We need a six-axis arc welding robot for workshops that run their own cells and pay for their own repairs. They weld frames and brackets by hand today and can't find the welders. I expect to sell 400 a year. It comes complete on a pedestal, with wire spool, feeder and torch, and welds at up to 300 A with 1.2 mm wire from 15 kg ISO 544 spools.

It carries 6 kg at the tool flange and reaches 1,425 mm from its turning axis to the wrist centre. The wrist must hold 12 Nm in roll, 12 Nm in bend and 6 Nm at the flange. I want at least 150°/s on the first three axes and 300°/s on the last three, and a taught point found again within ±0.1 mm. With everything connected it should swing through 300° about its base, to serve tables on both sides. The complete station stays under 250 kg, for their hoists, and runs on 220 V and 3 kW. The tool face is ISO 9409-1-40-4-M6. The robot's foot takes four M16 bolts on a 260 mm square, 400 mm above the floor, to suit the cells they already have.

It will live in spatter and grinding dust, and welding current must not find a way through the arm. A weekend without power mustn't lose its position. A torch that comes off after a crash should go back without re-teaching, and one fitter should be able to change any motor without taking the arm apart. We're machinists and fitters. At this volume we won't have permanent moulds made, and our deburring trough takes nothing over 300 mm, so edges on bigger pieces are extra work.

## Design

**1. The stretched arm sets the torques**

The worst steady case is the arm held out level. I estimate the lower arm at 16 kg, the elbow with feeder at 23, the forearm at 8 and the wrist at 2. The 6 kg payload sits about 0.2 m beyond the wrist centre, which gives the 12 Nm in bend.

- Shoulder: (16 × 0.25 + 23 × 0.64 + 8 × 1.05 + 2 × 1.25 + 6 × 1.45) × 9.81 = 376 Nm.
- Elbow: (23 × 0.07 + 8 × 0.48 + 2 × 0.68 + 6 × 0.88) × 9.81 = 119 Nm.

**2. Dividing up the reach**

The shoulder lies 180 mm ahead of the turning axis and the lower arm is 570 long. The forearm's axis lies 140 above the elbow, with the wrist centre 660 ahead. The reach is 180 + 570 + √(660² + 140²) = 1,425 mm. The 140 offset lets the roll drive and its cables pass over the elbow's 154 mm barrel.

**3. Spool on the turret, feeder on the elbow**

A feeder on the elbow keeps the torch cable short. With the spool there too, the shoulder would carry another 15 × 0.64 × 9.81 = 94 Nm, 470 in all, which is more than its reducer's rated 412. The spool therefore rides on the turret, and a conduit brings the wire up in a free loop.

**4. One arm on one side**

A fork would need a second bearing at each end and would enclose the motors. A single arm on the right leaves the left free, so the shoulder and elbow motors sit on their own axes and come straight out. A parallel link could bring the elbow's motor and reducer down to the shoulder. It would save about 7.9 × 0.57 × 9.81 = 44 Nm, but adds joints that wear and restricts the elbow.

The single arm is a cantilever, so the load twists it. It is a cast box with walls of about 8 mm, closed between two hand holes. Six M12 screws on a 90 mm circle hold it to the shoulder reducer. At 40 kN each and a friction of 0.15 they hold 6 × 40 × 0.15 × 45 = 1,620 Nm, against a peak of 1,029.

**5. Matching motors and reducers**

J1 to J3 take two-stage cycloidal reducers, 121:1, whose angular contact bearings carry the links. J4 to J6 take strain wave reducers for low backlash. I count 80% efficiency for the first kind and 70% for the second.

| Axis | Steady need, Nm | Motor through gearing, Nm | Usable, Nm | Speed, at motor rpm |
|---|---|---|---|---|
| J1 | no gravity load | 4.8 × 121 × 0.8 = 465 | 412 | 175°/s, 3,530 |
| J2 | 376 | 6.4 × 121 × 0.8 = 620 | 412 | 175°/s, 3,530 |
| J3 | 119 | 2.4 × 121 × 0.8 = 232 | 167 | 185°/s, 3,730 |
| J4 | 12 | 0.64 × 75 × 0.7 = 34 | 33 | 330°/s, 4,125 |
| J5 | 12 | 0.32 × 80 × 0.7 = 18 | 17.9 | 360°/s, 4,800 |
| J6 | 6 | 0.32 × 50 × 0.7 = 11 | 7 | 600°/s, 5,000 |

J4's 75:1 is a 50:1 reducer behind a 20 to 30 tooth belt. Its crossed roller bearing is rated for 258 Nm and sees about 75 Nm at rest.

**6. No motor in the wrist**

A motor on the flange axis would take its power and encoder leads across the bending joint, close to the arc. Both 100 W wrist motors therefore lie across the forearm, and belts under the side covers drive the wrist. The J6 belt turns a shaft on the J5 axis, and a mitre pair turns the drive through 90°. The price is that the J6 motor must also turn whenever J5 moves.

**7. Robot cables inside, welding cables outside**

The harness lies in a rolling loop in the base, then runs through the turret's cheek and the lower arm to a hood on the elbow. Eight connectors there let a fitter change the upper cables alone. The wrist's leads pass through the hollow J4 reducer in a tube pressed into its output, which keeps them off the fast shaft.

The welding bundle wears sooner, so it hangs outside, where it can be changed quickly. It cannot follow the bare arm everywhere. With it fitted, J1 is limited to −110° to +165° and J4 to ±90°. For the 300° asked, the base's connectors must move out of the bundle's path, so that J1 reaches −135°; their new place and the harness loop have to be worked out.

**8. Spatter, current and crashes**

- The base's rim rises 15 mm inside the turret's skirt, as a labyrinth.
- A 3 mm phenolic pad and four bushes isolate the feeder. A phenolic disc 22 mm thick isolates the torch.
- Dowels clock every joint from flange to torch, and a shock sensor opens the stop circuit.
- Screw heads in polyurethane sleeves stop J1 to J3 and are renewed after a crash.
- Multi-turn encoders keep their count on two lithium cells.

**9. How the pieces are made**

- **Base and turret:** grey and ductile iron, sand cast. They sit low, where mass hurts least.
- **Lower arm, elbow, forearm, its covers and wrist:** A356, sand cast, because their weight loads the shoulder. Sand needs no permanent mould; it asks for draft and 2.5 mm of machining stock.
- **Pedestal:** S235 plates and a 250 mm square tube, welded. The robot's seats are faced after welding.
- **Brackets and flat covers:** S235, cut by laser and bent where needed.
- **Pinions:** 16MnCr5, hobbed and case-hardened.
- **Shafts, trunnion, tool flange, spacers:** C45, turned.
- **Pulleys, belt case, torch mount:** 6061-T6, machined.
- **Bought:** motors, reducers, belts, bearings, mitre gears, connectors, feeder, torch, shock sensor and engraved sling plates.

The elbow housing, wrist and most brackets fit the 300 mm trough. Forearm and its 372 mm covers, arm cover, spool bracket and pedestal need milled chamfers, which aren't in the model yet. Base, turret and lower arm are deburred by hand.

**10. Order of assembly**

1. Screw the J1 reducer under the turret, lay the harness loop, and join turret and base from below on a trestle.
2. Bolt the base to the pedestal, on two dowels.
3. Fit the J1 motor, the J2 reducer and motor with its sling plate, then the lower arm.
4. Build the elbow with its J3 drive and sling plate and hang it on the arm.
5. Build forearm and wrist on the bench, add them, then fit the J4 belt drive.
6. Close the forearm, plug in the junction and close the hood. Then grease, and set each axis's zero with a 4 mm gauge or a pin; for J5's pin the right forearm cover comes off again.
7. Fit feeder, spool, welding bundle and torch.

**11. Service**

All six motors come out without parting two links. The arm must hang in a hoist's sling first, because each brake leaves with its motor: round the elbow for the shoulder motor, round the forearm for the elbow motor. A fitter who doesn't know this would let the arm drop, so a yellow plate of 50 × 40 mm beside each of these two motors says so. Before a J4, J5 or J6 motor comes out, the torch must be propped, or it can swing down. Grease for J1 to J3 goes in on the motor's side and leaves through the middle of the carrier; for J1 that plug is reached by a hand hole in the pedestal.

**12. Check against the brief**

| Target | Verdict |
|---|---|
| 6 kg at the flange | Not shown: by the estimated masses the shoulder needs 376 of its 412 Nm, cables not counted, and has only 9% in hand for them. Arm and cables must be weighed and the sum redone before release; if it fails, the shoulder needs a larger reducer. Stiffness to be tested |
| Reach 1,425 mm | Met |
| Wrist 12, 12 and 6 Nm | Met: 33, 17.9 and 7 Nm |
| 150 and 300°/s | Met: slowest 175 and 330°/s |
| ±0.1 mm | To be tested |
| 300° swing, connected | Missed: 275°. The bare arm has 330° |
| Under 250 kg | To be weighed; estimated at 216 kg |
| 220 V, 3 kW | Voltage met. Draw to be tested, as the motors' ratings add up to 4.65 kW; the controller caps it at 3 kW, which may slow moves of several axes at once |
| Tool face, foot, 400 mm height | Met: four M6 on a 40 mm circle; four M16 on a 260 mm square; pedestal 15 + 362 + 23 = 400 mm |
| 300 A, 1.2 mm wire, 15 kg spool | Wire and spool met: 1.2 mm feeder, 50 mm hub. 300 A not shown: the torch is rated 350 A, but its duty cycle and the heat in the sleeved 50 mm² cable have to be worked out |
| Spatter, isolation | To be tested |
| Position kept without power | Provided for; cell life to be tested |
| Torch back without re-teaching | To be tested |
| Motors changed in place | Met, with the arm in a sling or the torch propped |

Other trade-offs remain. The feeder plate overhangs the lower arm and limits the elbow to 150° up. The two eye bolts lie below the centre of mass, so lifting needs a third sling round the elbow. A plate beside the eye bolts must show all three slings and the arm's pose, once a trial lift has proved them. Hand deburring of the three largest castings takes labour on every robot.

With the arm stretched out, a loose station can tip. The pedestal must be anchored to the floor through its four M16 holes before the robot runs; the anchors have yet to be sized.

**13. A robot that can tip, 25° too little swing**

The model that follows has no lifting plate beside the eye bolts yet, and its connectors are still in the way. Both hold up its release, as does the weighing of arm and cables.

design.py (build123d, millimetres) builds the pieces and their assembly, and ends with product, the parts list, where each made piece names the folder of its shop programs. Its other words: bodies: what moves as one, the first standing still; joins: how the copies of a body hold; joints: a tree, each at 0 in the pose drawn; couples: gears, screws, belts and cables; cables: drawn only; order: each copy with the way it comes from, and how far; show: about six seconds of the product at work; stands: false if it is held, hung or bolted down; mounted: what a wall, door or bench holds; planet: wheels on a carrier; yearly: how many are made in a year; spec: the ratings, loads, sizes and flows of such a product; drives: what moves each axis; tools: tool points with their payload; unit: two parts of one bought reducer or screw. Part 1 of 5:

FILE: design.py
"""Six-axis arc welding robot, 6 kg and 1425 mm, on a pedestal, with wire spool, feeder and torch.

Each link has its own frame: x to the robot's right, y forward, z up when the lower arm stands upright and the forearm lies level.
"""

import math
from functools import cache
from typing import NamedTuple

from build123d import *


# ---------------------------------------------------------------- axes
STAND = 400  # height of the pedestal
J2_AHEAD, J2_HEIGHT = 180, 460
ARM_LENGTH = 570
J4_OFFSET, FOREARM_LENGTH = 140, 660
FLANGE_AT = 100
TURN, LEAN, LIFT, ROLL, BEND, TWIST = 90, 49, 7.5, -7, -102, 15
# The controller's limits. J1 to J3 meet buffered stops 2 to 5 degrees beyond them; the upper one of J3 keeps the feeder plate off the lower arm.
# The welding dress hangs outside the arm; its bundle passes inside the lower arm through all of J3. While it is fitted, the cell narrows the controller's limits, in jogging too:
# J1 to above -110, where the hanging bundle stays off the connectors, and J4 to 90 each way. Its program keeps torch and torch cable clear of the robot and its pedestal.
LIMITS = {"J1": (-165, 165), "J2": (-135, 75), "J3": (-83, 150), "J4": (-180, 180), "J5": (-130, 130), "J6": (-360, 360)}

BASE = Pos(0, 0, STAND)
TURRET = BASE * Rot(0, 0, TURN - 90)
ARM = TURRET * Pos(0, J2_AHEAD, J2_HEIGHT) * Rot(LEAN, 0, 0)
ELBOW = ARM * Pos(0, 0, ARM_LENGTH) * Rot(LIFT, 0, 0)
FOREARM = ELBOW * Pos(0, FOREARM_LENGTH, J4_OFFSET) * Rot(0, ROLL, 0)
WRIST = FOREARM * Rot(BEND, 0, 0)
TOOL = WRIST * Rot(0, TWIST, 0)

# ---------------------------------------------------------------- standards
STOCK = 2.5  # machining stock on castings
DRAFT = 1.5
PLAY = 0.04  # taken off every spigot that slides into its bore
LEAD_IN = 0.5
SEAL_LEAD_IN, SEAL_LEAD_ANGLE = 2.5, 30  # the mouth of a seat that an O-ring is pushed into is wider than the ring
PITCH = {2.5: 0.45, 3: 0.5, 4: 0.7, 5: 0.8, 6: 1, 8: 1.25, 10: 1.5, 12: 1.75, 16: 2}
TAP_DRILL = {3: 2.5, 4: 3.3, 5: 4.2, 6: 5, 8: 6.8, 10: 8.5, 12: 10.2, 16: 14}
CLEAR = {3: 3.4, 4: 4.5, 5: 5.5, 6: 6.6, 8: 9, 10: 11, 12: 13.5, 16: 18}
HEAD = {3: 5.5, 4: 7, 5: 8.5, 6: 10, 8: 13, 10: 16, 12: 18, 16: 24}  # ISO 4762
HEX_KEY = {3: 2.5, 4: 3, 5: 4, 6: 5, 8: 6, 10: 8, 12: 10, 16: 14}
SMALL_HEX_KEY = {3: 2, 4: 2.5, 5: 3, 6: 4}  # ISO 7380 and ISO 10642
NUT = {4: 7, 5: 8, 12: 18, 16: 24}  # across flats
WASHER = {4: (4.3, 9, 0.8), 6: (6.4, 12, 1.6), 10: (10.5, 20, 2), 12: (13, 24, 2.5), 16: (17, 30, 3)}  # ISO 7089: bore, outside, thickness
RUN_OUT = 3  # pitches of tap drill under a blind thread
SUNK_HEAD = 2.24  # ISO 10642, in diameters
PIN, PIN_LENGTH = 4, 10  # the dowels of the wrist and of the torch's mount
PIN_DEPTH = PIN_LENGTH / 2 + 0.5
PIN_SLOT_ACROSS, PIN_SLOT_ALONG = 0.02, 1  # the room in its slot of a dowel that only clocks
GAUGE, GAUGE_DEPTH = 4, 5  # at an axis's zero, a blade or a pin of this size enters both of its links
GASKET, GASKET_GAP = 1, 0.85  # flat gaskets, free and squeezed
LARGE_PORT, SMALL_PORT, PORT_PITCH = 10, 8, 1  # grease ports for collared plugs DIN 908
PORT_THREAD, PORT_COLLAR, PORT_LAND, PORT_RING = 8, 3, 2, 1  # the plug's thread and collar; width and thickness of its copper ring DIN 7603 A


# ---------------------------------------------------------------- sketching
def facing(way, at, centre=(0, 0)):
    """A face that looks along way ("+X" to "-Z") and lies at that coordinate. centre: its origin in the other two coordinates, in their order."""
    k = "XYZ".index(way[1])
    origin, normal = list(centre), [0, 0, 0]
    origin.insert(k, at)
    normal[k] = 1 if way[0] == "+" else -1
    along = {"+X": (0, 1, 0), "-X": (0, -1, 0), "+Y": (-1, 0, 0)}.get(way, (1, 0, 0))
    return Plane(origin, along, normal)


def polar(r, degrees):
    return r * math.cos(math.radians(degrees)), r * math.sin(math.radians(degrees))


def ring(d, count, first=0):
    return [polar(d / 2, first + k * 360 / count) for k in range(count)]


def grid(u, v):
    return [(-u, -v), (u, -v), (u, v), (-u, v)]


def rect(u0, u1, v0, v1, r=0):
    return [(u0, v0, r), (u1, v0, r), (u1, v1, r), (u0, v1, r)]


def bends(corners):
    """For each corner (u, v, radius) of a polygon: where its round begins, its middle and where it ends, or the sharp corner alone."""
    for k, corner in enumerate(corners):
        here, r = Vector(*corner[:2]), corner[2] if len(corner) > 2 else 0
        a, b = ((Vector(*corners[i % len(corners)][:2]) - here).normalized() for i in (k - 1, k + 1))
        half = math.acos(max(-1, min(1, a.dot(b)))) / 2
        yield (here + a * (r / math.tan(half)), here + (a + b).normalized() * (r / math.sin(half) - r), here + b * (r / math.tan(half))) if r else (here,)


def outline(corners):
    """The closed outline of a polygon with rounded corners."""
    turns, edges = list(bends(corners)), []
    for turn, following in zip(turns, turns[1:] + turns[:1]):
        if len(turn) == 3:
            edges.append(Edge.make_three_point_arc(*turn))
        if (following[0] - turn[-1]).length > 1e-5:
            edges.append(Edge.make_line(turn[-1], following[0]))
    return Wire(edges)


def sketch(corners, plane=Plane.XY):
    face = Face(outline(corners))
    return plane * (face if face.normal_at().Z > 0 else Face(outline(corners[::-1])))


def prism(corners, plane, height, draft=0, edge=0):
    """A polygon raised from a plane, narrowing by the draft, with its far edge rounded."""
    with BuildPart() as block:
        extrude(sketch(corners, plane), abs(height), plane.z_dir * math.copysign(1, height), taper=draft)
        if edge:
            fillet(block.edges().group_by(Axis(plane.origin, plane.z_dir))[-1 if height > 0 else 0], edge)
    return block.part.solid()


def twin_prism(corners, plane, below, above, draft=DRAFT, edge=0):
    """A polygon drafted both ways from a parting plane."""
    return prism(corners, plane, above, draft, edge).fuse(prism(corners, plane, -below, draft, edge))


def spun(profile, plane=Plane.XY):
    """A profile of (radius, height) or (radius, height, round) turned about the plane's normal."""
    return plane * Solid.revolve(sketch(profile, Plane.XZ), 360, Axis.Z)


def rod(d, z0, z1, plane=Plane.XY, at=(0, 0)):
    return Solid.make_cylinder(d / 2, abs(z1 - z0), Plane(plane.from_local_coords((*at, min(z0, z1))), plane.x_dir, plane.z_dir))


def flow(rows, section, count=24):
    """A smooth loft through rows (place, sizes ...); section turns one row into an outline. The sizes run on curves that never overshoot the rows."""
    rates = [[(v - u) / (b[0] - a[0]) for u, v in zip(a, b)] for a, b in zip(rows, rows[1:])]
    slopes = [rates[0], *([2 * p * q / (p + q) if p * q > 0 else 0 for p, q in zip(a, b)] for a, b in zip(rates, rates[1:])), rates[-1]]
    sections = []
    for i in range(count):
        s = rows[0][0] + (rows[-1][0] - rows[0][0]) * i / (count - 1)
        k = max(k for k in range(len(rows) - 1) if rows[k][0] <= s + 1e-9)
        h = rows[k + 1][0] - rows[k][0]
        t = (s - rows[k][0]) / h
        sections.append(section(*[(1 + 2 * t) * (1 - t) ** 2 * a + t * (1 - t) ** 2 * h * p + t * t * (3 - 2 * t) * b + t * t * (t - 1) * h * q
                                  for a, b, p, q in zip(rows[k], rows[k + 1], slopes[k], slopes[k + 1])]))
    return Solid.make_loft(sections)


def crowned(u0, u1, v0, v1, r, r_top=None):
    """A rounded rectangle whose two sides lean in from the parting at v = 0."""
    low, high = (abs(v) * math.tan(math.radians(DRAFT)) for v in (v0, v1))
    return [(u0 + low, v0, r), (u1 - low, v0, r), (u1, 0), (u1 - high, v1, r_top or r), (u0 + high, v1, r_top or r), (u0, 0)]


def blended(body, other, radius, where=lambda point: True):
    """Two solids joined, with a fillet along the seam, or a part of it."""
    both = body.fuse(other)
    return both.fillet(radius, [edge for edge in new_edges(body, other, combined=both) if where(edge.center())])


# ---------------------------------------------------------------- machined features
class Holes(NamedTuple):
    """Holes of one size in a face. Tapped holes have the thread's size and depth; fine is its pitch, if it isn't coarse."""
    face: Plane
    at: list
    d: float
    depth: float
    through: bool = False
    fine: float = 0

    @property
    def pitch(self):
        return self.fine or PITCH[self.d]

    @property
    def core(self):
        return self.d - self.fine if self.fine else TAP_DRILL[self.d]

    def places(self, above=0):
        return [self.face.location * Pos(u, v, above) for u, v in self.at]


class Seat(NamedTuple):
    """A round recess whose floor is the face; it is cut from height above."""
    face: Plane
    d: float
    height: float
    at: list = [(0, 0)]


class Flat(NamedTuple):
    """A face that is milled flat within an outline, from height above."""
    face: Plane
    corners: list
    height: float


class Notch(NamedTuple):
    """A radial slot for the zero gauge in the rim of a face, at an angle on it; its round end lies at the radius inner."""
    face: Plane
    angle: float
    inner: float
    outer: float

    @property
    def ends(self):
        return polar(self.outer, self.angle), polar(self.inner, self.angle)


def notch(*notches):
    for n in notches:
        plane = Plane(n.face.location * Rot(0, 0, n.angle)).offset(-GAUGE_DEPTH)
        pad(rect(n.inner, n.outer, -GAUGE / 2, GAUGE / 2), plane, GAUGE_DEPTH + STOCK, Mode.SUBTRACT)
        add(rod(GAUGE, 0, GAUGE_DEPTH + STOCK, plane, (n.inner, 0)), mode=Mode.SUBTRACT)


def pin_holes(face, at):
    """Where dowels are pressed in to half their length."""
    return Holes(face, at, PIN, PIN_LENGTH / 2)


def opposite(holes):
    """Where those dowels slide into the mating face."""
    return Holes(Plane(holes.face.location * Rot(180, 0, 0)), [(u, -v) for u, v in holes.at], holes.d, PIN_DEPTH)


def pin_slot(holes, toward):
    """The last of those holes as a slot. It points toward the pilot or dowel that locates the piece, so that their distance may scatter."""
    (u, v), length, r = holes.at[-1], (holes.d + PIN_SLOT_ALONG) / 2, (holes.d + PIN_SLOT_ACROSS) / 2
    heading = math.degrees(math.atan2(toward[1] - v, toward[0] - u))
    return Flat(Plane(holes.places(-holes.depth)[-1] * Rot(0, 0, heading)), rect(-length, length, -r, r, r), holes.depth)


def drill(*patterns):
    add([rod(p.d, -p.depth, 0.01, p.face, at) for p in patterns for at in p.at], mode=Mode.SUBTRACT)


def tap(*patterns):
    for p in patterns:
        core, bottom = p.core / 2, -p.depth - RUN_OUT * p.pitch
        under = [] if p.through else [(core, -p.depth), (core, bottom)]
        hole = spun([(0, 0.01), (p.d / 2, 0.01), (p.d / 2, -p.depth), *under, (0, -p.depth if p.through else bottom)])
        add([place * hole for place in p.places()], mode=Mode.SUBTRACT)


def bore(*seats, lead_in=0, angle=45):
    """Cuts seats; lead_in chamfers the mouth at the seat's height, at that angle to the wall."""
    for s in seats:
        r = s.d / 2
        mouth = [(r, s.height - lead_in), (r + lead_in * math.tan(math.radians(angle)), s.height)] if lead_in else [(r, s.height)]
        room = spun([(0, 0), (r, 0), *mouth, (0, s.height)])
        add([s.face.location * Pos(*at) * room for at in s.at], mode=Mode.SUBTRACT)


def face_off(*flats):
    for f in flats:
        extrude(sketch(f.corners, f.face), f.height, f.face.z_dir, mode=Mode.SUBTRACT)


def turn(profile, plane=Plane.XY, mode=Mode.ADD):
    """Revolves a profile of (radius, height) about the plane's normal, in the part that is being built."""
    revolve(plane * sketch(profile, Plane.XZ), Axis(plane.origin, plane.z_dir), mode=mode)


def pad(corners, plane, height, mode=Mode.ADD):
    """Extrudes a polygon in the part that is being built."""
    extrude(sketch(corners, plane), height, plane.z_dir, mode=mode)


def band(r0, r1, z0, z1, plane=Plane.XY, mode=Mode.ADD):
    """Revolves a plain ring between two radii, in the part that is being built."""
    turn(rect(r0, r1, z0, z1), plane, mode)


def holes_in_sheet(d, places):
    """Cuts round holes right through the part that is being built, along z."""
    with Locations(*places):
        Cylinder(d / 2, 100, mode=Mode.SUBTRACT)


def thread(*patterns, male=False, pitch=None):
    """The threads of a piece, for the parts list."""
    return [{"male": male, "d": p.d, "pitch": pitch or p.pitch, "from": list(a.position), "to": list(b.position)} for p in patterns for a, b in zip(p.places(), p.places(-p.depth))]


# ---------------------------------------------------------------- catalogue sizes of the drives
class Key(NamedTuple):
    """A parallel key DIN 6885 A, on +x of its shaft. A screw in the shaft's end clamps the hub against a shoulder, so that it can't work on the key."""
    shaft: int
    width: int
    length: int
    in_shaft: float
    in_hub: float
    from_end: float
    screw: int

    @property
    def corners(self):
        return rect(-self.width / 2, self.width / 2, -self.length / 2, self.length / 2, self.width / 2)

    @property
    def top(self):
        return self.shaft / 2 + self.in_hub

    @property
    def keyway(self):
        return rect(0, self.top, -self.width / 2, self.width / 2)

    def seat(self, end, way=1):
        """In a shaft that ends at that height, and points that way."""
        return Flat(facing("+X", self.shaft / 2 - self.in_shaft, (0, end - way * self.from_end)), self.corners, self.in_shaft)

    def end_tap(self, end, way=1):
        return Holes(facing("+Z" if way > 0 else "-Z", end), [(0, 0)], self.screw, 2 * self.screw + 2)


WRIST_KEY, DRIVE_KEY = Key(8, 2, 8, 1.2, 1, 5.5, 3), Key(14, 5, 10, 3, 2.3, 14.5, 4)
KEYS = {key.shaft: key for key in (WRIST_KEY, DRIVE_KEY)}


class Servo(NamedTuple):
    """An AC servo. z = 0 is its mounting face, the shaft points to +z."""
    name: str
    frame: int
    body: int
    pilot: int
    pilot_height: float
    bolt_circle: int
    bolt: int
    flange: int
    stator_end: int
    brake_end: int
    length: int
    cap: int
    shaft: int
    shaft_length: int
    bearing: tuple
    grams: int

    @property
    def in_grease(self):
        """The large motors carry a pinion in a reducer's grease: they are ordered with an oil seal and a short keyed shaft."""
        return self.frame >= 80


SERVO_130 = Servo("AC servo motor 130 frame 1.5 kW 220 V 4.8 Nm 3000 rpm (5000 at most), short shaft 22 x 35, oil seal, 24 V brake, thermal protector, 17-bit absolute encoder", 130, 116, 110, 5, 145, 8, 13, 108, 143, 193, 100, 22, 35, (25, 52, 15), 7400)
SERVO_130_LONG = Servo("AC servo motor 130 frame 2 kW 220 V 6.4 Nm 3000 rpm (5000 at most), short shaft 22 x 35, oil seal, 24 V brake, thermal protector, 17-bit absolute encoder", 130, 116, 110, 5, 145, 8, 13, 140, 175, 225, 100, 22, 35, (25, 52, 15), 8900)
SERVO_80 = Servo("AC servo motor 80 frame 750 W 220 V 2.4 Nm 3000 rpm (5000 at most), short shaft 16 x 26, oil seal, 24 V brake, thermal protector, 17-bit absolute encoder", 80, 80, 70, 3, 90, 5, 7, 88, 122, 147, 72, 16, 26, (20, 42, 12), 3200)
SERVO_60 = Servo("AC servo motor 60 frame 200 W 220 V 0.64 Nm 3000 rpm (6000 at most), shaft 14 x 30 with keyseat and M4 end, 24 V brake, thermal protector, 17-bit absolute encoder", 60, 60, 50, 3, 70, 4, 7, 56, 84, 108, 58, 14, 30, (15, 32, 9), 1250)
SERVO_40 = Servo("AC servo motor 40 frame 100 W 220 V 0.32 Nm 3000 rpm (6000 at most), short shaft 8 x 22 with keyseat and M3 end, 24 V brake, thermal protector, 17-bit absolute encoder", 40, 40, 30, 2.5, 46, 4, 6, 56, 82, 104, 38, 8, 22, (9, 20, 6), 580)


class Cycloid(NamedTuple):
    """A two-stage cycloidal reducer. z = 0 is its output face, the motor lies toward +z."""
    name: str
    carrier: int
    body: int
    flange: int
    front: int
    flange_from: int
    flange_to: int
    rear: int
    bolt_circle: int
    bolt: int
    out_circle: int
    out_bolt: int
    module: float
    motor_at: int
    grams: int
    motor: Servo


RV_40 = Cycloid("cycloidal reducer size 40E, 121:1, 412 Nm, with angular contact main bearings and lip seal", 128, 160, 190, 10, 28, 48, 62, 175, 8, 90, 12, 1, 134, 9300, SERVO_130)
RV_20 = Cycloid("cycloidal reducer size 20E, 121:1, 167 Nm, with angular contact main bearings and lip seal", 100, 122, 145, 8, 22, 40, 50, 135, 6, 70, 10, 0.8, 106, 4700, SERVO_80)
CASE_BOLTS, OUT_BOLTS = 16, 6
PINION_TEETH, CRANK_TEETH, RING_PINS = 18, 54, 40
GEAR_WIDTH = 8
CARRIER_PILOT = 5  # how deep the carrier sits in its recess
CARRIER_BORE, CARRIER_O_RING = 24, 30  # used grease leaves through the carrier's middle


def case_taps(rv, frame):
    """Where a reducer's case is screwed to its housing."""
    return Holes(Plane(frame * Pos(0, 0, rv.flange_to) * Rot(180, 0, 0)), ring(rv.bolt_circle, CASE_BOLTS, 180 / CASE_BOLTS), rv.bolt, 2 * rv.bolt + 2)


def motor_taps(rv, frame):
    return Holes(Plane(frame * Pos(0, 0, rv.motor_at)), ring(rv.motor.bolt_circle, 4, 45), rv.motor.bolt, rv.motor.bolt + 6)


def carrier_holes(rv, frame, wall):
    """Where a link of that wall is screwed to a reducer's carrier."""
    return Holes(Plane(frame * Pos(0, 0, -wall) * Rot(180, 0, 0)), ring(rv.out_circle, OUT_BOLTS), CLEAR[rv.out_bolt], wall, True)


def grease_outlet(holes):
    """In the middle of a link's carrier screws: new grease goes in on the motor's side and drives the old out here."""
    return holes._replace(at=[(0, 0)], d=LARGE_PORT, fine=PORT_PITCH)


def case_seat(rv, frame):
    return Seat(Plane(frame * Pos(0, 0, rv.rear + 1) * Rot(180, 0, 0)), rv.body, rv.rear + 1 - rv.flange_to)


def carrier_seat(rv, frame):
    return Seat(Plane(frame), rv.carrier, CARRIER_PILOT)


def motor_pilot(rv, frame, wall):
    """Right through the wall, so that it is cut from the reducer's side in one set-up with the case's seat."""
    depth = wall + 1
    return Seat(Plane(frame * Pos(0, 0, rv.motor_at - depth)), rv.motor.pilot, depth)


class Wave(NamedTuple):
    """A strain wave reducer of the wrist, with an input shaft. z = 0 is its output face."""
    name: str
    ratio: int
    disc: int
    front: int
    nose: int
    flange: int
    flange_from: int
    flange_to: int
    tail: int
    length: int
    shoulder: float
    shaft_end: int
    out_bolts: list
    case_bolts: list
    grams: int


WAVE_17 = Wave("strain wave reducer size 17, 80:1, with keyed input shaft and crossed roller bearing", 80, 44, 9, 58, 74, 25, 30, 40, 35, 36, 46, ring(20, 5, 90), ring(66, 6), 560)
WAVE_14 = Wave("strain wave reducer size 14, 50:1, with keyed input shaft and crossed roller bearing, output tapped 6 x M4 on 17", 50, 40, 5, 56, 72, 18, 24, 50, 48, 51.5, 76, ring(17, 6, 30), ring(63, 6, 30), 580)
WAVE_PINS = ring(32, 2)  # two dowels clock each output and carry its peak torque; they are pressed into the piece that it drives, so that no press bears on its bearing
SMALL_SHAFT, SHAFT_COLLAR, SHAFT_PLAY = WRIST_KEY.shaft, 11, 0.02  # the wrist's shafts and their shoulders, what comes off a shaft

# The hollow strain wave reducer of J4, z = 0 at the output face.
WAVE_25 = "strain wave reducer size 25, 50:1, 39 Nm, sealed, with hollow shaft 38 x 29, tapped 6 x M3 in its end, and crossed roller bearing for 258 Nm"
J4_RATIO = 50
J4_FLANGE, J4_FLANGE_WIDTH, J4_PILOT, J4_PILOT_HEIGHT, J4_CASE, J4_LENGTH = 110, 16, 66, 3, 85, 44
J4_OUT_BOLTS, J4_CASE_BOLTS = ring(98, 8, 22.5), ring(64, 8, 22.5)
J4_SHAFT, J4_BORE, J4_SHAFT_END, J4_SHAFT_BOLTS = 38, 29, 71, ring(33.5, 6)

# Where each reducer lies in the frame of the link that holds its case.
J1_OUTPUT, J2_OUTPUT, J3_OUTPUT = 92, 104, 90
J1_REDUCER = Pos(0, 0, J1_OUTPUT)
J2_REDUCER = facing("-X", J2_OUTPUT, (J2_AHEAD, J2_HEIGHT)).location
J3_REDUCER = facing("-X", J3_OUTPUT).location


# ---------------------------------------------------------------- pedestal
FOOT_PLATE, TOP_BLANK, TOP_PLATE, COLUMN, COLUMN_WALL = 15, 25, 23, 250, 6
COLUMN_LENGTH = STAND - FOOT_PLATE - TOP_PLATE
FOOT_BOLTS = 130  # half of the robot's bolt square
STAND_OPENING = 170
FOOT_OUTLINE = rect(-230, 230, -230, 230, 20)
HAND_HOLE = Holes(facing("+Y", COLUMN / 2, (0, 250)), [(0, 0)], 150, COLUMN_WALL, True)  # to the J1 grease outlet
TOP_HALF, TOP_LAND, TOP_CORNER = 180, 45, 4
TOP_OUTLINE = rect(-TOP_HALF, TOP_HALF, -TOP_HALF, TOP_HALF, TOP_CORNER)
STAND_SEATS = [Flat(facing("+Z", TOP_PLATE), rect(-TOP_HALF, TOP_HALF, way * TOP_LAND, way * TOP_HALF), TOP_BLANK - TOP_PLATE) for way in (-1, 1)]  # under the feet, faced after welding
STAND_TAPS = Holes(STAND_SEATS[0].face, grid(FOOT_BOLTS, FOOT_BOLTS), 16, TOP_PLATE, True)
STAND_PIN_LENGTH = 20
STAND_PINS = Holes(STAND_TAPS.face, [(140, 90), (-140, -90)], 10, STAND_PIN_LENGTH / 2)  # they bring the robot back to its place


def make_pedestal_foot():
    with BuildPart() as foot:
        pad(FOOT_OUTLINE, Plane.XY, FOOT_PLATE)
        Hole(STAND_OPENING / 2)
        with Locations(*grid(190, 190)):
            Hole(CLEAR[16] / 2)
    return foot.part


def make_pedestal_column():
    with BuildPart() as column:
        with BuildSketch():
            RectangleRounded(COLUMN, COLUMN, 2 * COLUMN_WALL)
            RectangleRounded(COLUMN - 2 * COLUMN_WALL, COLUMN - 2 * COLUMN_WALL, COLUMN_WALL, mode=Mode.SUBTRACT)
        extrude(amount=COLUMN_LENGTH)
        drill(HAND_HOLE)
    return column.part


def pedestal_top_blank():
    with BuildPart() as blank:
        pad(TOP_OUTLINE, Plane.XY, TOP_BLANK)
        Hole(STAND_OPENING / 2)
    return blank.part


def make_pedestal_top():
    with BuildPart() as top:
        add(pedestal_top_blank())
        face_off(*STAND_SEATS)
        drill(STAND_PINS)
        tap(STAND_TAPS)
    return top.part


# ---------------------------------------------------------------- base
FOOT, FOOT_HEIGHT = 156, 38  # half of the foot, its pads
BASE_PARTING = 6
DRUM, BASE_WALL = 158, 7
DRUM_TOP, BASE_FLOOR = 192, 22  # the rim reaches up inside the turret's skirt, as a labyrinth; the floor carries the whole robot
BOX_END, BOX_HALF, BOX_TOP, BOX_MIDDLE = -258, 104, 140, 72
LID_AT, LID_TOP = -215, 157
LID_WINDOW = rect(LID_AT - 23, LID_AT + 23, -52, 52, 8)
BOSS, BOSS_WALL = 74, 20  # carries the J1 carrier
BOX_WINDOW = rect(-84, 84, 26, 124, 10)
BASE_BOSSES, BASE_BOSS_HEIGHT = [(-112, 52), (-112, -52)], 26  # for the harness's clip and the earth lug
J1_LUG, J1_LUG_TOP = rect(-181, -150, -14, 14, 3), 174  # between the drum and the battery lid: the turret's stop meets it from either side
J1_STOP_RADIUS, STOP_THREAD = 176, 28
J1_ZERO_RADIUS, J1_ZERO_AT = 166, 164  # of the hole for the J1 zero pin, and its angle on the base


@cache
def base_outside():
    parting = Plane.XY.offset(BASE_PARTING)
    drum = spun([(0, BASE_PARTING), (DRUM, BASE_PARTING), (DRUM - 3.6, DRUM_TOP + STOCK), (0, DRUM_TOP + STOCK)], Plane.XY.rotated((0, 0, 90)))
    box = prism(rect(BOX_END - 4.5, -60, -BOX_HALF, BOX_HALF, 8), parting, BOX_TOP - BASE_PARTING, 1.1, 6)
    lid = prism(rect(LID_AT - 35, -120, -72, 72, 10), Plane.XY.offset(BOX_TOP - 4), LID_TOP + STOCK - BOX_TOP + 4, 3)
    foot = twin_prism([(FOOT, FOOT, 16), (52, FOOT, 6), (52, 116, 6), (116, 52, 6), (FOOT, 52, 6)], parting, BASE_PARTING + STOCK, FOOT_HEIGHT - BASE_PARTING, 2, 3)
    lug = prism(J1_LUG, Plane.XY.offset(LID_TOP - 2), J1_LUG_TOP - LID_TOP + 2, DRAFT, 1)
    return blended(blended(drum, box, 10), lid, 4).fuse(lug, *[Rot(0, 0, a) * foot for a in (0, 90, 180, 270)])


@cache
def base_room():
    """The ring-shaped room for the harness loop and the inside of the connector box."""
    wall, top, pilot = DRUM - BASE_WALL - 1, J1_OUTPUT + CARRIER_PILOT + STOCK, RV_40.carrier / 2 - STOCK
    hollow = spun([(0, J1_OUTPUT + STOCK), (pilot, J1_OUTPUT + STOCK, 2), (pilot + 0.3, top, 1), (BOSS - 2, top, 2), (BOSS, BASE_FLOOR, 8), (wall, BASE_FLOOR, 8), (wall - 3, DRUM_TOP + 5), (0, DRUM_TOP + 5)])
    with BuildPart() as box:
        pad(rect(BOX_END + 15, -110, -BOX_HALF + 10, BOX_HALF - 10), Plane.XY.offset(BASE_FLOOR + 1), BOX_TOP - BASE_WALL - BASE_FLOOR - 1)
        fillet(box.edges(), 4)
    room = hollow.fuse(box.part.solid(), prism(BOX_WINDOW, Plane.YZ.offset(BOX_END + 20), -30), prism(LID_WINDOW, Plane.XY.offset(BOX_TOP - 15), 40))
    bosses = [spun([(0, 10), (12, 10), (10, BASE_BOSS_HEIGHT + STOCK, 2), (0, BASE_BOSS_HEIGHT + STOCK)], facing("+Z", 0, at)) for at in BASE_BOSSES]
    return room.cut(*bosses)


@cache
def base_pocket():
    """Under the boss, for the heads of the carrier's screws."""
    top = J1_OUTPUT - BOSS_WALL - STOCK
    return spun([(0, -20), (BOSS - 9, -20), (BOSS - 8, BASE_PARTING), (BOSS - 10.5, top, 6), (0, top)])


BASE_FEET = Flat(facing("-Z", 0), rect(-170, 170, -170, 170), 4)
BASE_RIM = Flat(facing("+Z", DRUM_TOP), rect(-170, 170, -170, 170), 4)
BASE_BOSS_TOP = Seat(facing("+Z", J1_OUTPUT + CARRIER_PILOT), 2 * BOSS + 8, 4)
BASE_CARRIER_SEAT = carrier_seat(RV_40, J1_REDUCER)
BASE_CARRIER_HOLES = carrier_holes(RV_40, J1_REDUCER, BOSS_WALL)
BASE_CARRIER_SPOTS = Seat(BASE_CARRIER_HOLES.face, 22, 5, [*BASE_CARRIER_HOLES.at, (0, 0)])
BASE_OUTLET = grease_outlet(BASE_CARRIER_HOLES)
BASE_PINS = Holes(BASE_FEET.face, [(x, -y) for x, y in STAND_PINS.at], STAND_PINS.d, STAND_PINS.depth + 1)
BASE_PIN_HOLE = BASE_PINS._replace(at=BASE_PINS.at[:1])
BASE_PIN_SLOT = pin_slot(BASE_PINS, BASE_PIN_HOLE.at[0])  # one dowel locates the base, the other only clocks it
BASE_BOLT_HOLES = Holes(facing("+Z", FOOT_HEIGHT - 2), STAND_TAPS.at, CLEAR[16], FOOT_HEIGHT - 2, True)
BASE_BOLT_SPOTS = Seat(BASE_BOLT_HOLES.face, 32, 4, BASE_BOLT_HOLES.at)
BASE_END = Flat(facing("-X", BOX_END), rect(-120, 120, -5, 150), 8)
BASE_END_TAPS = Holes(facing("-X", BOX_END, (0, BOX_MIDDLE)), [(u, v) for u in (-92, 92) for v in (-46, 0, 46)], 5, 10)
BASE_LID_FACE = Flat(facing("+Z", LID_TOP), rect(-255, -182, -80, 80), 4)
BASE_LID_TAPS = Holes(facing("+Z", LID_TOP, (LID_AT, 0)), grid(22, 62), 4, 9)
BASE_ZERO_HOLE = Holes(facing("+Z", LID_TOP + STOCK), [polar(J1_ZERO_RADIUS, J1_ZERO_AT)], 6, 8)
BASE_BOSS_TAPS = Holes(facing("+Z", BASE_BOSS_HEIGHT), BASE_BOSSES, 5, 9)
BASE_SPOTS = Seat(BASE_BOSS_TAPS.face, 24, 4, BASE_BOSSES)


def make_base():
    with BuildPart() as base:
        add(base_outside())
        add([base_room(), base_pocket()], mode=Mode.SUBTRACT)
        face_off(BASE_FEET, BASE_RIM, BASE_END, BASE_LID_FACE, BASE_PIN_SLOT)
        bore(BASE_BOSS_TOP, BASE_CARRIER_SPOTS, BASE_BOLT_SPOTS, BASE_SPOTS)
        bore(BASE_CARRIER_SEAT, lead_in=LEAD_IN)
        drill(BASE_CARRIER_HOLES, BASE_BOLT_HOLES, BASE_PIN_HOLE, BASE_ZERO_HOLE)
        tap(BASE_END_TAPS, BASE_LID_TAPS, BASE_BOSS_TAPS, BASE_OUTLET)
    return base.part


# ---------------------------------------------------------------- turret
DISC, DISC_BOTTOM, TURRET_PARTING, DISC_TOP = 175, 177, 196, 217
HEAD_RADIUS, HEAD_LEFT, HEAD_RIGHT = 103, -36, 80
CHEEK_TOP, WALL_TOP = 338, 278
CHEEK = [(88, -80), (148, -80), (164, -20), (164, 150), (140, 186), (60, 186), (60, 90), (88, 72)]
CHEEK_ROOM = [(96, -72), (141, -72), (156, -19), (156, 147), (135, 178), (68, 178), (68, 152), (50, 144), (50, 104), (96, 76)]
LEFT_WALL = [(-157, -44, 6), (-161, 60, 70), (-105, 141, 70), (-10, 168, 2), (-10, 154, 2), (-98, 124, 55), (-122, 84, 20), (-129, -44, 6)]
EYES = [(125, 17), (-134, 70)]  # they lie under the robot's centre of mass: it is lifted with a third sling round the elbow
GROMMET_AT, HARNESS_EXIT, GROMMET_HOLE = (-76, -105), (118, 296), 36
PLUG_HOLE = 54  # in the disc: the last plug of J1 and J2 passes it beside the other three leads
SKIRT = 158  # its inside, 4 from the base's drum
J2_STOPS, J2_STOP_FACE = [(92, 384), (228, 354)], 86
TURRET_CLAMP_AT = (118, -72)
MOTOR_WALL = 21
GUIDE_SEAT, GUIDE_FOOT = 165, (74, 146)  # the pad for the welding bundle's guide


def keyhole(radius, foot, bottom):
    """Side view of the neck and the round head."""
    rear = J2_AHEAD - radius
    reach = math.hypot(foot - J2_AHEAD, J2_HEIGHT - bottom)
    touch = math.degrees(math.atan2(bottom - J2_HEIGHT, foot - J2_AHEAD) + math.acos(radius / reach))
    on_head = lambda a: Vector(J2_AHEAD, J2_HEIGHT) + Vector(*polar(radius, a))
    return Face(Wire([Edge.make_line((rear, bottom), (foot, bottom)), Edge.make_line((foot, bottom), on_head(touch)),
                      Edge.make_three_point_arc(on_head(touch), on_head(90), on_head(180)), Edge.make_line(on_head(180), (rear, bottom))]))


def turret_head():
    with BuildPart() as head:
        extrude(Plane.YZ.offset(HEAD_LEFT) * keyhole(HEAD_RADIUS, 166, TURRET_PARTING + 4), HEAD_RIGHT - HEAD_LEFT, (1, 0, 0))
        fillet([e for e in head.faces().filter_by(Axis.X).edges() if e.center().Z > TURRET_PARTING + 5], 5)
    return head.part.solid()


def faceted_cheek(corners, bottom, wall):
    """The right cheek, or with a wall the room in it: a drafted block with a sloping back and a facet at its outer corner."""
    with BuildPart() as cheek:
        extrude(sketch(corners, Plane.XY.offset(bottom)), CHEEK_TOP - wall - bottom, (0, 0, 1), taper=DRAFT)
        split(bisect_by=Plane((0, -78, 280), z_dir=(0, 58, -32)).offset(wall))
        split(bisect_by=Plane((160, -20, 290), z_dir=(-48, 20, -22)).offset(wall))
        fillet([e for e in cheek.edges() if e.center().Z > bottom + 1], 3 if wall else 5)
    return cheek.part.solid()


@cache
def turret_outside():
    parting, boss = Plane.XY.offset(TURRET_PARTING), J1_OUTPUT + RV_40.flange_to - STOCK
    disc = spun([(0, boss), (97, boss, 1), (99, DISC_BOTTOM, 3), (DISC - 0.6, DISC_BOTTOM, 2), (DISC, TURRET_PARTING), (DISC - 0.6, DISC_TOP, 6), (0, DISC_TOP)])
    motor_pad = prism(rect(-70, 70, -70, 70, 22), Plane.XY.offset(DISC_TOP - 2), J1_OUTPUT + RV_40.motor_at + STOCK - DISC_TOP + 2, 5)
    wall = prism(LEFT_WALL, parting, WALL_TOP + STOCK - TURRET_PARTING, 1.1)
    lug = twin_prism([(-17, 162), (17, 162), (17, J1_STOP_RADIUS + 17, 16), (-17, J1_STOP_RADIUS + 17, 16)], parting, TURRET_PARTING - DISC_BOTTOM, 28)  # carries the J1 stop
    mark = twin_prism(rect(-16, 16, -DISC - 4, -DISC + 6, 2), parting, 11, 11, 3)  # for the J1 label
    stops = [spun([(0, 66), (14.5, 66), (14.5, J2_STOP_FACE + STOCK, 2), (0, J2_STOP_FACE + STOCK)], facing("+X", 0, J2_STOPS[0])),
             spun([(0, 44), (18, 44, 5), (18, J2_STOP_FACE - 3, 1), (14.5, J2_STOP_FACE + STOCK, 1), (0, J2_STOP_FACE + STOCK)], facing("+X", 0, J2_STOPS[1]))]
    guide_pad = prism(rect(158, 169, *GUIDE_FOOT, 3), parting, 50, DRAFT, 2)
    return blended(blended(blended(disc, motor_pad, 3), turret_head(), 3).fuse(faceted_cheek(CHEEK, TURRET_PARTING, 0)), wall, 3).fuse(lug, mark, guide_pad, *stops)


def gear_room(rv, frame, radius, wall, before, beyond):
    """The grease room between a reducer and its motor as cast, with what lies before and beyond it."""
    seat, pilot, top = rv.body / 2 - STOCK, rv.motor.pilot / 2 - STOCK, rv.motor_at - wall
    shelf = rv.flange_to + 2 * rv.bolt + 11
    return frame * spun([*before, (seat, rv.flange_to - STOCK, 2), (seat, shelf, 3), (radius, shelf + 5, 3), (radius, top, 6), (pilot, top, 2), *beyond])


@cache
def turret_rooms():
    """Under the disc with the right cheek and the neck; the J1 and the J2 grease room."""
    ceiling, seat, pilot = DISC_TOP - 8, RV_40.motor_at + STOCK, RV_40.motor.pilot / 2 - STOCK
    under = spun([(100, DISC_BOTTOM - 6), (SKIRT + 1, DISC_BOTTOM - 6), (SKIRT, ceiling, 6), (101, ceiling, 6)])
    cheek = faceted_cheek(CHEEK_ROOM, ceiling - 4, 8).cut(rod(28, CHEEK_TOP - 30, CHEEK_TOP, at=EYES[0]))
    with BuildPart() as neck:
        pad([(103, ceiling - 6), (156, ceiling - 6), (234, 366), (180, 349), (128, 364), (85, 404), (85, 236), (103, 226)], Plane.YZ.offset(HEAD_LEFT + 8), HEAD_RIGHT - HEAD_LEFT - 16)
        fillet(neck.edges(), 4)
    face = RV_40.flange_to - STOCK
    j1 = gear_room(RV_40, J1_REDUCER, 90, MOTOR_WALL, [(0, face - 10), (86, face - 10), (86, face)], [(pilot, seat + 10), (0, seat + 10)])
    j2 = gear_room(RV_40, J2_REDUCER, 93, MOTOR_WALL, [(0, 10), (94.5, 10), (93.5, face, 3)], [(pilot, seat, 2), (89, seat, 1), (90, seat + 15), (0, seat + 15)])
    clamp_boss = spun([(0, 196), (10, 196, 2), (12, ceiling + 2), (0, ceiling + 2)], facing("+Z", 0, TURRET_CLAMP_AT))
    (y, z), front = J2_STOPS
    behind_stops = [prism(rect(y - 17, y + 17, z - 17, z + 50, 16), Plane.YZ.offset(HEAD_RIGHT), 44 - HEAD_RIGHT, DRAFT, 5),
                    spun([(0, 44), (16, 44, 5), (17, HEAD_RIGHT), (0, HEAD_RIGHT)], facing("+X", 0, front))]
    return under.fuse(cheek, neck.part.solid().cut(*behind_stops)).cut(clamp_boss), j1, j2


TURRET_BOSS_FACE = Flat(facing("-Z", J1_OUTPUT + RV_40.flange_to), rect(-104, 104, -104, 104), 4)
TURRET_CASE_SEATS = [case_seat(RV_40, J1_REDUCER), case_seat(RV_40, J2_REDUCER)]
TURRET_CASE_TAPS = [case_taps(RV_40, J1_REDUCER), case_taps(RV_40, J2_REDUCER)]
TURRET_PILOTS = [motor_pilot(RV_40, frame, MOTOR_WALL) for frame in (J1_REDUCER, J2_REDUCER)]
TURRET_MOTOR_TAPS = [motor_taps(RV_40, J1_REDUCER), motor_taps(RV_40, J2_REDUCER)]
TURRET_MOTOR_FACE = Flat(TURRET_MOTOR_TAPS[0].face, rect(-73, 73, -73, 73), 4)
TURRET_MOTOR_RECESS = Seat(TURRET_MOTOR_TAPS[1].face, 184, 8)
TURRET_SHROUD = Seat(TURRET_CASE_TAPS[1].face, RV_40.flange + 3, HEAD_RIGHT - J2_OUTPUT + RV_40.flange_to + 1)
TURRET_WALL_FACE = Flat(facing("+Z", WALL_TOP), rect(-170, -90, -50, 100), 4)
TURRET_BRACKET_TAPS = Holes(TURRET_WALL_FACE.face, [(-143, v) for v in (-30, -8, 14)], 8, 16)
TURRET_EYE_TAPS = [Holes(facing("+Z", CHEEK_TOP - 2), EYES[:1], 10, 19), Holes(TURRET_WALL_FACE.face, EYES[1:], 10, 19)]
TURRET_GROMMET_HOLES = [Holes(facing("+Z", DISC_TOP - 1, GROMMET_AT), [(0, 0)], PLUG_HOLE, 12, True), Holes(facing("+X", 160, HARNESS_EXIT), [(0, 0)], GROMMET_HOLE, 8, True)]
TURRET_GREASE_TAPS = [Holes(facing("+Z", DISC_TOP - 1), [(0, -81), (-81, 0)], LARGE_PORT, 15, True, PORT_PITCH), Holes(TURRET_MOTOR_RECESS.face, [(0, -77), (0, 77)], LARGE_PORT, MOTOR_WALL + 1, True, PORT_PITCH)]
TURRET_CLAMP_TAP = Holes(facing("-Z", 198, TURRET_CLAMP_AT), [(0, 0)], 5, 9)
TURRET_GUIDE_FACE = Flat(facing("+X", GUIDE_SEAT), rect(70, 150, 190, 250), 6)
TURRET_GUIDE_TAPS = Holes(TURRET_GUIDE_FACE.face, [(y, 224) for y in (88, 132)], 8, 11, True)
TURRET_STOP_TAPS = Holes(facing("+X", J2_STOP_FACE), J2_STOPS, 16, STOP_THREAD)
TURRET_J1_STOP_TAP = Holes(facing("-Z", DISC_BOTTOM + 4, (0, J1_STOP_RADIUS)), [(0, 0)], 16, STOP_THREAD)  # the stop hangs outside the drum, and comes out downward
TURRET_J1_STOP_SPOT = Seat(TURRET_J1_STOP_TAP.face, 25, 5)
SLING_PLATE, SLING_SCREWS = rect(-25, 25, -20, 20, 4), [(0, -15), (0, 15)]  # beside the J2 and the J3 motor: their brakes leave with them, so the arm must hang in a sling first
TURRET_SLING_TAPS = Holes(facing("-X", HEAD_LEFT, (140, 322)), SLING_SCREWS, 4, 11, True)  # on the neck, under the J2 motor
TURRET_ZERO_HOLE = Holes(facing("+Z", DISC_TOP), [polar(J1_ZERO_RADIUS, J1_ZERO_AT + 90)], BASE_ZERO_HOLE.d, DISC_TOP - DISC_BOTTOM, True)
TURRET_NOTCH = Notch(facing("+X", HEAD_RIGHT, (J2_AHEAD, J2_HEIGHT)), 0, 94, HEAD_RADIUS + 4)
TURRET_SPOTS = [Seat(TURRET_EYE_TAPS[0].face, 28, 4, EYES[:1]), Seat(TURRET_GROMMET_HOLES[0].face, PLUG_HOLE + 10, 3), Seat(TURRET_GROMMET_HOLES[1].face, 46, 5),
                Seat(TURRET_GREASE_TAPS[0].face, 16, 3, TURRET_GREASE_TAPS[0].at), Seat(TURRET_CLAMP_TAP.face, 24, 4), Seat(TURRET_STOP_TAPS.face, 34, 4, J2_STOPS)]
TURRET_MARK = Flat(facing("-Y", -DISC - 1, (0, TURRET_PARTING)), rect(-25, 25, -15, 15), 8)


def make_turret():
    with BuildPart() as turret:
        add(turret_outside())
        add(list(turret_rooms()), mode=Mode.SUBTRACT)
        face_off(TURRET_BOSS_FACE, TURRET_MOTOR_FACE, TURRET_WALL_FACE, TURRET_MARK, TURRET_GUIDE_FACE)
        bore(TURRET_MOTOR_RECESS, TURRET_SHROUD, TURRET_J1_STOP_SPOT, *TURRET_SPOTS)
        bore(*TURRET_CASE_SEATS, lead_in=SEAL_LEAD_IN, angle=SEAL_LEAD_ANGLE)
        bore(*TURRET_PILOTS, lead_in=LEAD_IN)
        drill(*TURRET_GROMMET_HOLES, TURRET_ZERO_HOLE)
        notch(TURRET_NOTCH)
        tap(*TURRET_CASE_TAPS, *TURRET_MOTOR_TAPS, TURRET_BRACKET_TAPS, *TURRET_EYE_TAPS, *TURRET_GREASE_TAPS, TURRET_CLAMP_TAP, TURRET_GUIDE_TAPS, TURRET_STOP_TAPS, TURRET_J1_STOP_TAP, TURRET_SLING_TAPS)
    return turret.part


# ---------------------------------------------------------------- lower arm
ARM_SIDE = 187  # the flat outer side, under the cover
HUB_WALL = 16
LOW_HUB, TOP_HUB = 92, 70
ARM_LOW_REDUCER = facing("-X", J2_OUTPUT).location
ARM_TOP_REDUCER = facing("-X", J3_OUTPUT, (0, ARM_LENGTH)).location
# z along the arm, inner side, outer side, half depth
ARM_ROWS = [(-20, 101, 123, 80), (30, 106, 172, 81), (80, 109, 190, 74), (150, 112, 190.5, 62), (290, 105, 190.5, 53), (430, 98, 190.5, 49), (485, 94, 188, 50), (530, 91, 139, 57), (ARM_LENGTH + 5, 89, 116, 65)]
# the room inside
ARM_ROOM_ROWS = [(40, 124, 165, 58), (85, 119, 178, 62), (150, 120, 179, 54), (290, 113, 179, 45), (430, 106, 179, 41), (480, 104, 176, 41), (510, 108, 146, 36)]
ARM_LOW_SCOOP = [(-65, -65, 64), (65, -65, 64), (65, 28, 50), (24, 90, 10), (-24, 90, 10), (-65, 28, 50)]
ARM_TOP_SCOOP = [(-52, ARM_LENGTH + 52, 51), (-52, ARM_LENGTH - 25, 40), (-26, 478, 10), (26, 478, 10), (52, ARM_LENGTH - 25, 40), (52, ARM_LENGTH + 52, 51)]
ARM_WINDOWS = [rect(-28, 28, 152, 232, 20), rect(-27, 27, 368, 422, 20)]  # hand holes to the clips; between them the arm is a closed box
ARM_BOSS_TAPS = Holes(facing("+X", 128), [(9, 178), (9, 395), (9, 207)], 5, 9)  # two clips and the earth lug
ARM_LUG = [(20, 44), (20, 122), (-54, 122, 4), (-82, 82, 2), (-60, 44)]  # on the inner side: it meets the two J2 stops
ARM_STOP_TAP = Holes(facing("-X", 73, (0, ARM_LENGTH - 90)), [(0, 0)], 12, 23)  # the J3 stop


def across_arm(z, inner, outer, half, r):
    return Plane.XY.offset(z) * outline(crowned(inner, outer, -half, half, r))


@cache
def arm_outside():
    beam = flow(ARM_ROWS, lambda *row: across_arm(*row, 10), 32)
    low, top = J2_OUTPUT - CARRIER_PILOT - STOCK, J3_OUTPUT - CARRIER_PILOT - STOCK
    hubs = [spun([(0, low), (LOW_HUB - 10, low), (LOW_HUB, low + 6, 2), (LOW_HUB, 116, 10), (72, 134, 8), (0, 134)], facing("+X", 0)),
            spun([(0, top), (TOP_HUB, top, 3), (TOP_HUB, 121, 10), (0, 121)], facing("+X", 0, (0, ARM_LENGTH)))]
    lug = twin_prism(rect(-114, -89, 46, 122, 3), facing("+Y", 0), 90, 20) & prism(ARM_LUG, Plane.YZ.offset(80), 40)
    boss = spun([(0, STOCK), (14, STOCK, 2), (18, -27), (0, -27)], ARM_STOP_TAP.face)
    return blended(blended(beam, hubs[0], 5), hubs[1], 6).fuse(lug, boss)


@cache
def arm_openings():
    """The scoop at each hub and the hand holes under the cover."""
    return [prism(corners, Plane.YZ.offset(x), ARM_SIDE + 35 - x) for corners, x in
            ((ARM_LOW_SCOOP, J2_OUTPUT + HUB_WALL + STOCK), (ARM_TOP_SCOOP, J3_OUTPUT + HUB_WALL + STOCK), *((window, 165) for window in ARM_WINDOWS))]


@cache
def arm_room():
    room = flow(ARM_ROOM_ROWS, lambda *row: across_arm(*row, 7), 20)
    bosses = [spun([(0, 100), (12, 100), (10, 128 + STOCK, 2), (0, 128 + STOCK)], facing("+X", 0, at)) for at in ARM_BOSS_TAPS.at]
    return room.cut(*bosses).fuse(*arm_openings())

ARM_SEATS = [carrier_seat(RV_40, ARM_LOW_REDUCER), carrier_seat(RV_20, ARM_TOP_REDUCER)]
ARM_HUB_FACES = [Seat(seat.face.offset(CARRIER_PILOT), d, height) for seat, d, height in zip(ARM_SEATS, (RV_40.body + 14, 2 * TOP_HUB + 3), (11, 4))]
ARM_CARRIER_HOLES = [carrier_holes(RV_40, ARM_LOW_REDUCER, HUB_WALL), carrier_holes(RV_20, ARM_TOP_REDUCER, HUB_WALL)]
ARM_OUTLETS = [grease_outlet(holes) for holes in ARM_CARRIER_HOLES]
ARM_SPOTS = [*(Seat(h.face, d, 4, [*h.at, (0, 0)]) for h, d in zip(ARM_CARRIER_HOLES, (25, 21))), Seat(ARM_BOSS_TAPS.face, 22, 4, ARM_BOSS_TAPS.at), Seat(ARM_STOP_TAP.face, 32, 4)]
ARM_NOTCHES = [Notch(facing("-X", J2_OUTPUT - CARRIER_PILOT), 180, LOW_HUB - 10, LOW_HUB + 4), Notch(facing("-X", J3_OUTPUT - CARRIER_PILOT, (0, ARM_LENGTH)), 0, TOP_HUB - 5, TOP_HUB + 4)]
ARM_SIDE_FACE = Flat(facing("+X", ARM_SIDE), rect(-90, 90, 40, 520), 6)
ARM_COVER_TAPS = Holes(ARM_SIDE_FACE.face, [(u * way, v) for u, v in ((34, 108), (35, 290), (28, 460)) for way in (-1, 1)], 4, 11, True)


def make_lower_arm():
    with BuildPart() as arm:
        add(arm_outside())
        add(arm_room(), mode=Mode.SUBTRACT)
        face_off(ARM_SIDE_FACE)
        bore(*ARM_HUB_FACES, *ARM_SPOTS)
        bore(*ARM_SEATS, lead_in=LEAD_IN)
        drill(*ARM_CARRIER_HOLES)
        notch(*ARM_NOTCHES)
        tap(ARM_COVER_TAPS, ARM_BOSS_TAPS, ARM_STOP_TAP, *ARM_OUTLETS)
    return arm.part


# ---------------------------------------------------------------- elbow
ELBOW_HALF, BARREL = 55, 77
ELBOW_BACK, ELBOW_TOP, FEEDER_SEAT = -15, 198, 204
HOOD_SIDE, HOOD_FRONT, BELT_SEAT = 162, 138, -57
ELBOW_SIDE = [(-BARREL, -BARREL, BARREL - 0.5), (43, -BARREL, BARREL - 0.5), (128, 62, 40), (130, ELBOW_TOP, 14), (ELBOW_BACK - 3.5, ELBOW_TOP, 13), (ELBOW_BACK - 3.5, 80, 8), (-BARREL, 48, 70)]
HOOD = [(18, 122), (84, 50), (124, 50), (HOOD_FRONT + 5.5, 82), (HOOD_FRONT + 5.5, 174), (18, 174)]
HOOD_ROOM = [(25, 124), (87, 57), (120, 57), (130, 76), (130, 167), (25, 167)]
ELBOW_ROOM = [(-3, 92), (42, 72), (68, 46), (81, 10), (103.5, 47), (103.5, 190), (-3, 190)]
J4_AXIS = facing("+Y", 0, (0, J4_OFFSET))
J4_FACE = 162  # where the forearm begins
ELBOW_NOSE = J4_FACE - J4_FLANGE_WIDTH - 2  # the reducer's painted flange fills the way to it
J3_WALL, J4_WALL = 16, 12  # carry the J3 motor and the J4 reducer
ELBOW_LUGS = [[(-30, 70, 2), (-30, 87, 2), (-8, 87, 3), (-8, 98, 3), (16, 98, 4), (16, 70, 2)], [(72, 5, 2), (100, 5, 2), (100, 44, 4), (72, 44, 4)]]  # they meet the J3 stop
LUG_HEIGHT = 73
RIBS = (11, 103)  # carry the feeder plate
STAY_SEAT, STAY_HALF, STAY_HEEL = -80, 24, -22  # the pad behind the barrel for the stay of the welding bundle's clamp
ELBOW_LOOM_TAPS = Holes(facing("-Y", -8, (0, J4_OFFSET)), [(-23, 23), (23, 23)], 4, 8)  # on lugs in the rear opening, between the ways to the J4 case screws
JUNCTION_SEAT, JUNCTION_LEDGES = HOOD_FRONT - 14, [rect(58, 84, 94, 108, 4), rect(135, 159, 94, 108, 4)]  # inside the hood's window


def faceted_hood(corners, start, wall):
    """The hood over the harness's connectors, or with a wall the room in it."""
    with BuildPart() as hood:
        extrude(sketch(corners, Plane.YZ.offset(start)), HOOD_SIDE - wall - start, (1, 0, 0), taper=DRAFT)
        split(bisect_by=Plane((HOOD_SIDE, 0, 134), z_dir=(-38, 0, -28)).offset(wall))
        fillet([e for e in hood.edges() if e.center().X > start + 1], 3 if wall else 5)
    return hood.part.solid()


@cache
def elbow_outside():
    body = twin_prism(ELBOW_SIDE, Plane.YZ, ELBOW_HALF, ELBOW_HALF, DRAFT, 6)
    nose = spun([(0, 100), (54, 100), (56, 134, 4), (56, ELBOW_NOSE + STOCK, 2), (0, ELBOW_NOSE + STOCK)], J4_AXIS)
    ribs = [twin_prism(rect(y - 11, y + 11, ELBOW_TOP - 8, FEEDER_SEAT + 3.5, 2), Plane.YZ, 47, 47, DRAFT) for y in RIBS]
    belt_pad = prism(rect(41, 113, J4_OFFSET - 45, J4_OFFSET + 45, 6), Plane.YZ.offset(-50), BELT_SEAT - STOCK + 50, 5)
    hooded = blended(blended(body, belt_pad, 2), faceted_hood(HOOD, 40, 0), 3, lambda point: point.X > ELBOW_HALF - 0.1)
    stay_pad = twin_prism(rect(STAY_SEAT - 3, -68, -STAY_HALF - 1, STAY_HALF + 1, 2), Plane.YZ, -STAY_HEEL, 14)
    return hooded.fuse(nose, stay_pad, *ribs, *(prism(lug, Plane.YZ, LUG_HEIGHT, 1.1) for lug in ELBOW_LUGS))


@cache
def elbow_rooms():
    """The room round the J4 pulley with the hood's, and the J3 grease room with the motor's cowl."""
    with BuildPart() as room:
        pad(ELBOW_ROOM, Plane.YZ.offset(-46), 92)
        fillet(room.edges(), 12)
    case = J4_FACE - J4_LENGTH
    front = spun([(0, ELBOW_BACK - 35), (40, ELBOW_BACK - 35), (40, 10), (J4_SHAFT / 2 + 3, 10), (J4_SHAFT / 2 + 3, case + STOCK), (J4_CASE / 2 - STOCK, case + STOCK, 2),
                  (J4_CASE / 2 - STOCK, J4_FACE + 33), (0, J4_FACE + 33)], J4_AXIS)
    window = prism(rect(32, 84, 128, 163, 10), Plane.YZ.offset(30), 45)
    seat, pilot = RV_20.motor_at + STOCK, RV_20.motor.pilot / 2 - STOCK
    gears = gear_room(RV_20, J3_REDUCER, 66, J3_WALL, [(0, 10), (64, 10), (65, RV_20.flange_to - STOCK)], [(pilot, seat, 2), (63, seat, 3), (65, 146), (63, 175), (0, 175)])
    lugs = [prism(rect(-5.5, 24, -5.5, 5.5, 5), Plane(place * Rot(0, 0, math.degrees(math.atan2(v, u)))).offset(STOCK), -17) for place, (u, v) in zip(ELBOW_LOOM_TAPS.places(), ELBOW_LOOM_TAPS.at)]
    ledges = [prism(corners, facing("-Y", HOOD_FRONT - 4), 19) for corners in JUNCTION_LEDGES]
    return room.part.solid().fuse(front, window, faceted_hood(HOOD_ROOM, 62, 6)).cut(*lugs, *ledges), gears


ELBOW_CASE_SEAT, ELBOW_CASE_TAPS = case_seat(RV_20, J3_REDUCER), case_taps(RV_20, J3_REDUCER)
ELBOW_CASE_FACE = Seat(ELBOW_CASE_TAPS.face, 2 * BARREL + 2, 24)
ELBOW_PILOT, ELBOW_MOTOR_TAPS = motor_pilot(RV_20, J3_REDUCER, J3_WALL), motor_taps(RV_20, J3_REDUCER)
ELBOW_MOTOR_FACE = Seat(ELBOW_MOTOR_TAPS.face, 116, 4)
ELBOW_GREASE_TAPS = Holes(ELBOW_MOTOR_TAPS.face, [(0, -49), (0, 49)], SMALL_PORT, J3_WALL + 1, True, PORT_PITCH)
ELBOW_NOSE_FACE = Seat(J4_AXIS.offset(ELBOW_NOSE), 116, 4)
ELBOW_J4_SEAT = Seat(J4_AXIS.offset(J4_FACE - J4_LENGTH), J4_CASE, ELBOW_NOSE - J4_FACE + J4_LENGTH)
ELBOW_NOTCHES = [Notch(facing("+X", J3_OUTPUT - RV_20.flange_to), 180, BARREL - 3, BARREL + 4), Notch(ELBOW_NOSE_FACE.face, 270, 52, 60)]
ELBOW_J4_HOLES = Holes(facing("-Y", J4_FACE - J4_LENGTH - J4_WALL, (0, J4_OFFSET)), J4_CASE_BOLTS, CLEAR[4], J4_WALL, True)
ELBOW_J4_SPOTS = Seat(ELBOW_J4_HOLES.face, 14, 5, J4_CASE_BOLTS)
ELBOW_REAR_FACE = Flat(facing("-Y", ELBOW_BACK, (0, J4_OFFSET)), rect(-60, 60, -52, 62), 5)
ELBOW_REAR_TAPS = Holes(ELBOW_REAR_FACE.face, [(u, v) for u in (-38, 38) for v in (-38, 30)], 4, 8)  # all under the feeder plate's apron
ELBOW_TOP_FACE = Flat(facing("+Z", FEEDER_SEAT), rect(-55, 55, -5, 120), 6)
ELBOW_TOP_TAPS = Holes(ELBOW_TOP_FACE.face, [(x, y) for x in (-28, 39) for y in RIBS], 6, 12)
FEEDER_SCREWS = [(x, y) for y in (16, 174) for x in (-6, 22)]
ELBOW_RELIEFS = Holes(ELBOW_TOP_FACE.face, FEEDER_SCREWS[:2], 7, 2)  # under the tips of the feeder's rear screws
ELBOW_BELT_FACE = Flat(facing("-X", BELT_SEAT, (0, J4_OFFSET)), rect(-118, -36, -50, 50), 4)
ELBOW_BELT_WINDOW = Flat(facing("-X", -40, (0, J4_OFFSET)), rect(-99, -78, -29, 29, 6), 20)
ELBOW_BELT_TAPS = Holes(ELBOW_BELT_FACE.face, [(-y, v) for y in (50, 64) for v in (-31, 31)], 5, 12, True)
ELBOW_HOOD_FACE = Flat(facing("+Y", HOOD_FRONT), rect(-170, -58, 60, 180), 8)
ELBOW_HOOD_WINDOW = Flat(facing("+Y", JUNCTION_SEAT), [(-72, 86, 8), (-147, 86, 8), (-147, 128, 8), (-126, 155, 8), (-72, 155, 8)], 15)
ELBOW_HOOD_TAPS = Holes(ELBOW_HOOD_FACE.face, [(-68, 86), (-151, 86), (-124, 161), (-68, 161)], 4, 11, True)
ELBOW_JUNCTION_TAPS = Holes(ELBOW_HOOD_WINDOW.face, [(-78, 101), (-141, 101)], 4, 9, True)
ELBOW_LOOM_SPOTS = Seat(ELBOW_LOOM_TAPS.face, 14, 4, ELBOW_LOOM_TAPS.at)
ELBOW_STAY_FACE = Flat(facing("-Y", STAY_SEAT), rect(-30, 30, -30, 30), 5)
ELBOW_STAY_TAPS = Holes(ELBOW_STAY_FACE.face, [(-J3_WALL / 2, v) for v in (-14, 14)], 6, 12)
ELBOW_TIE_TAPS = Holes(facing("+X", HOOD_SIDE), [(63, 89), (84, 66)], 4, 8)
ELBOW_SLING_TAPS = Holes(facing("-X", -ELBOW_HALF, (82, 67)), SLING_SCREWS, 4, 11, True)  # between the J3 motor and the belt case
HOOD_SLOPE = 42.5  # of the hood's underside, where the harness comes in
ELBOW_GROMMET_HOLE = Holes(Plane(Pos(136, 53.6, 88.6) * Rot(90 + HOOD_SLOPE, 0, 0)), [(0, 0)], GROMMET_HOLE, 7, True)
ELBOW_GROMMET_SEAT = Seat(ELBOW_GROMMET_HOLE.face, 46, 4)
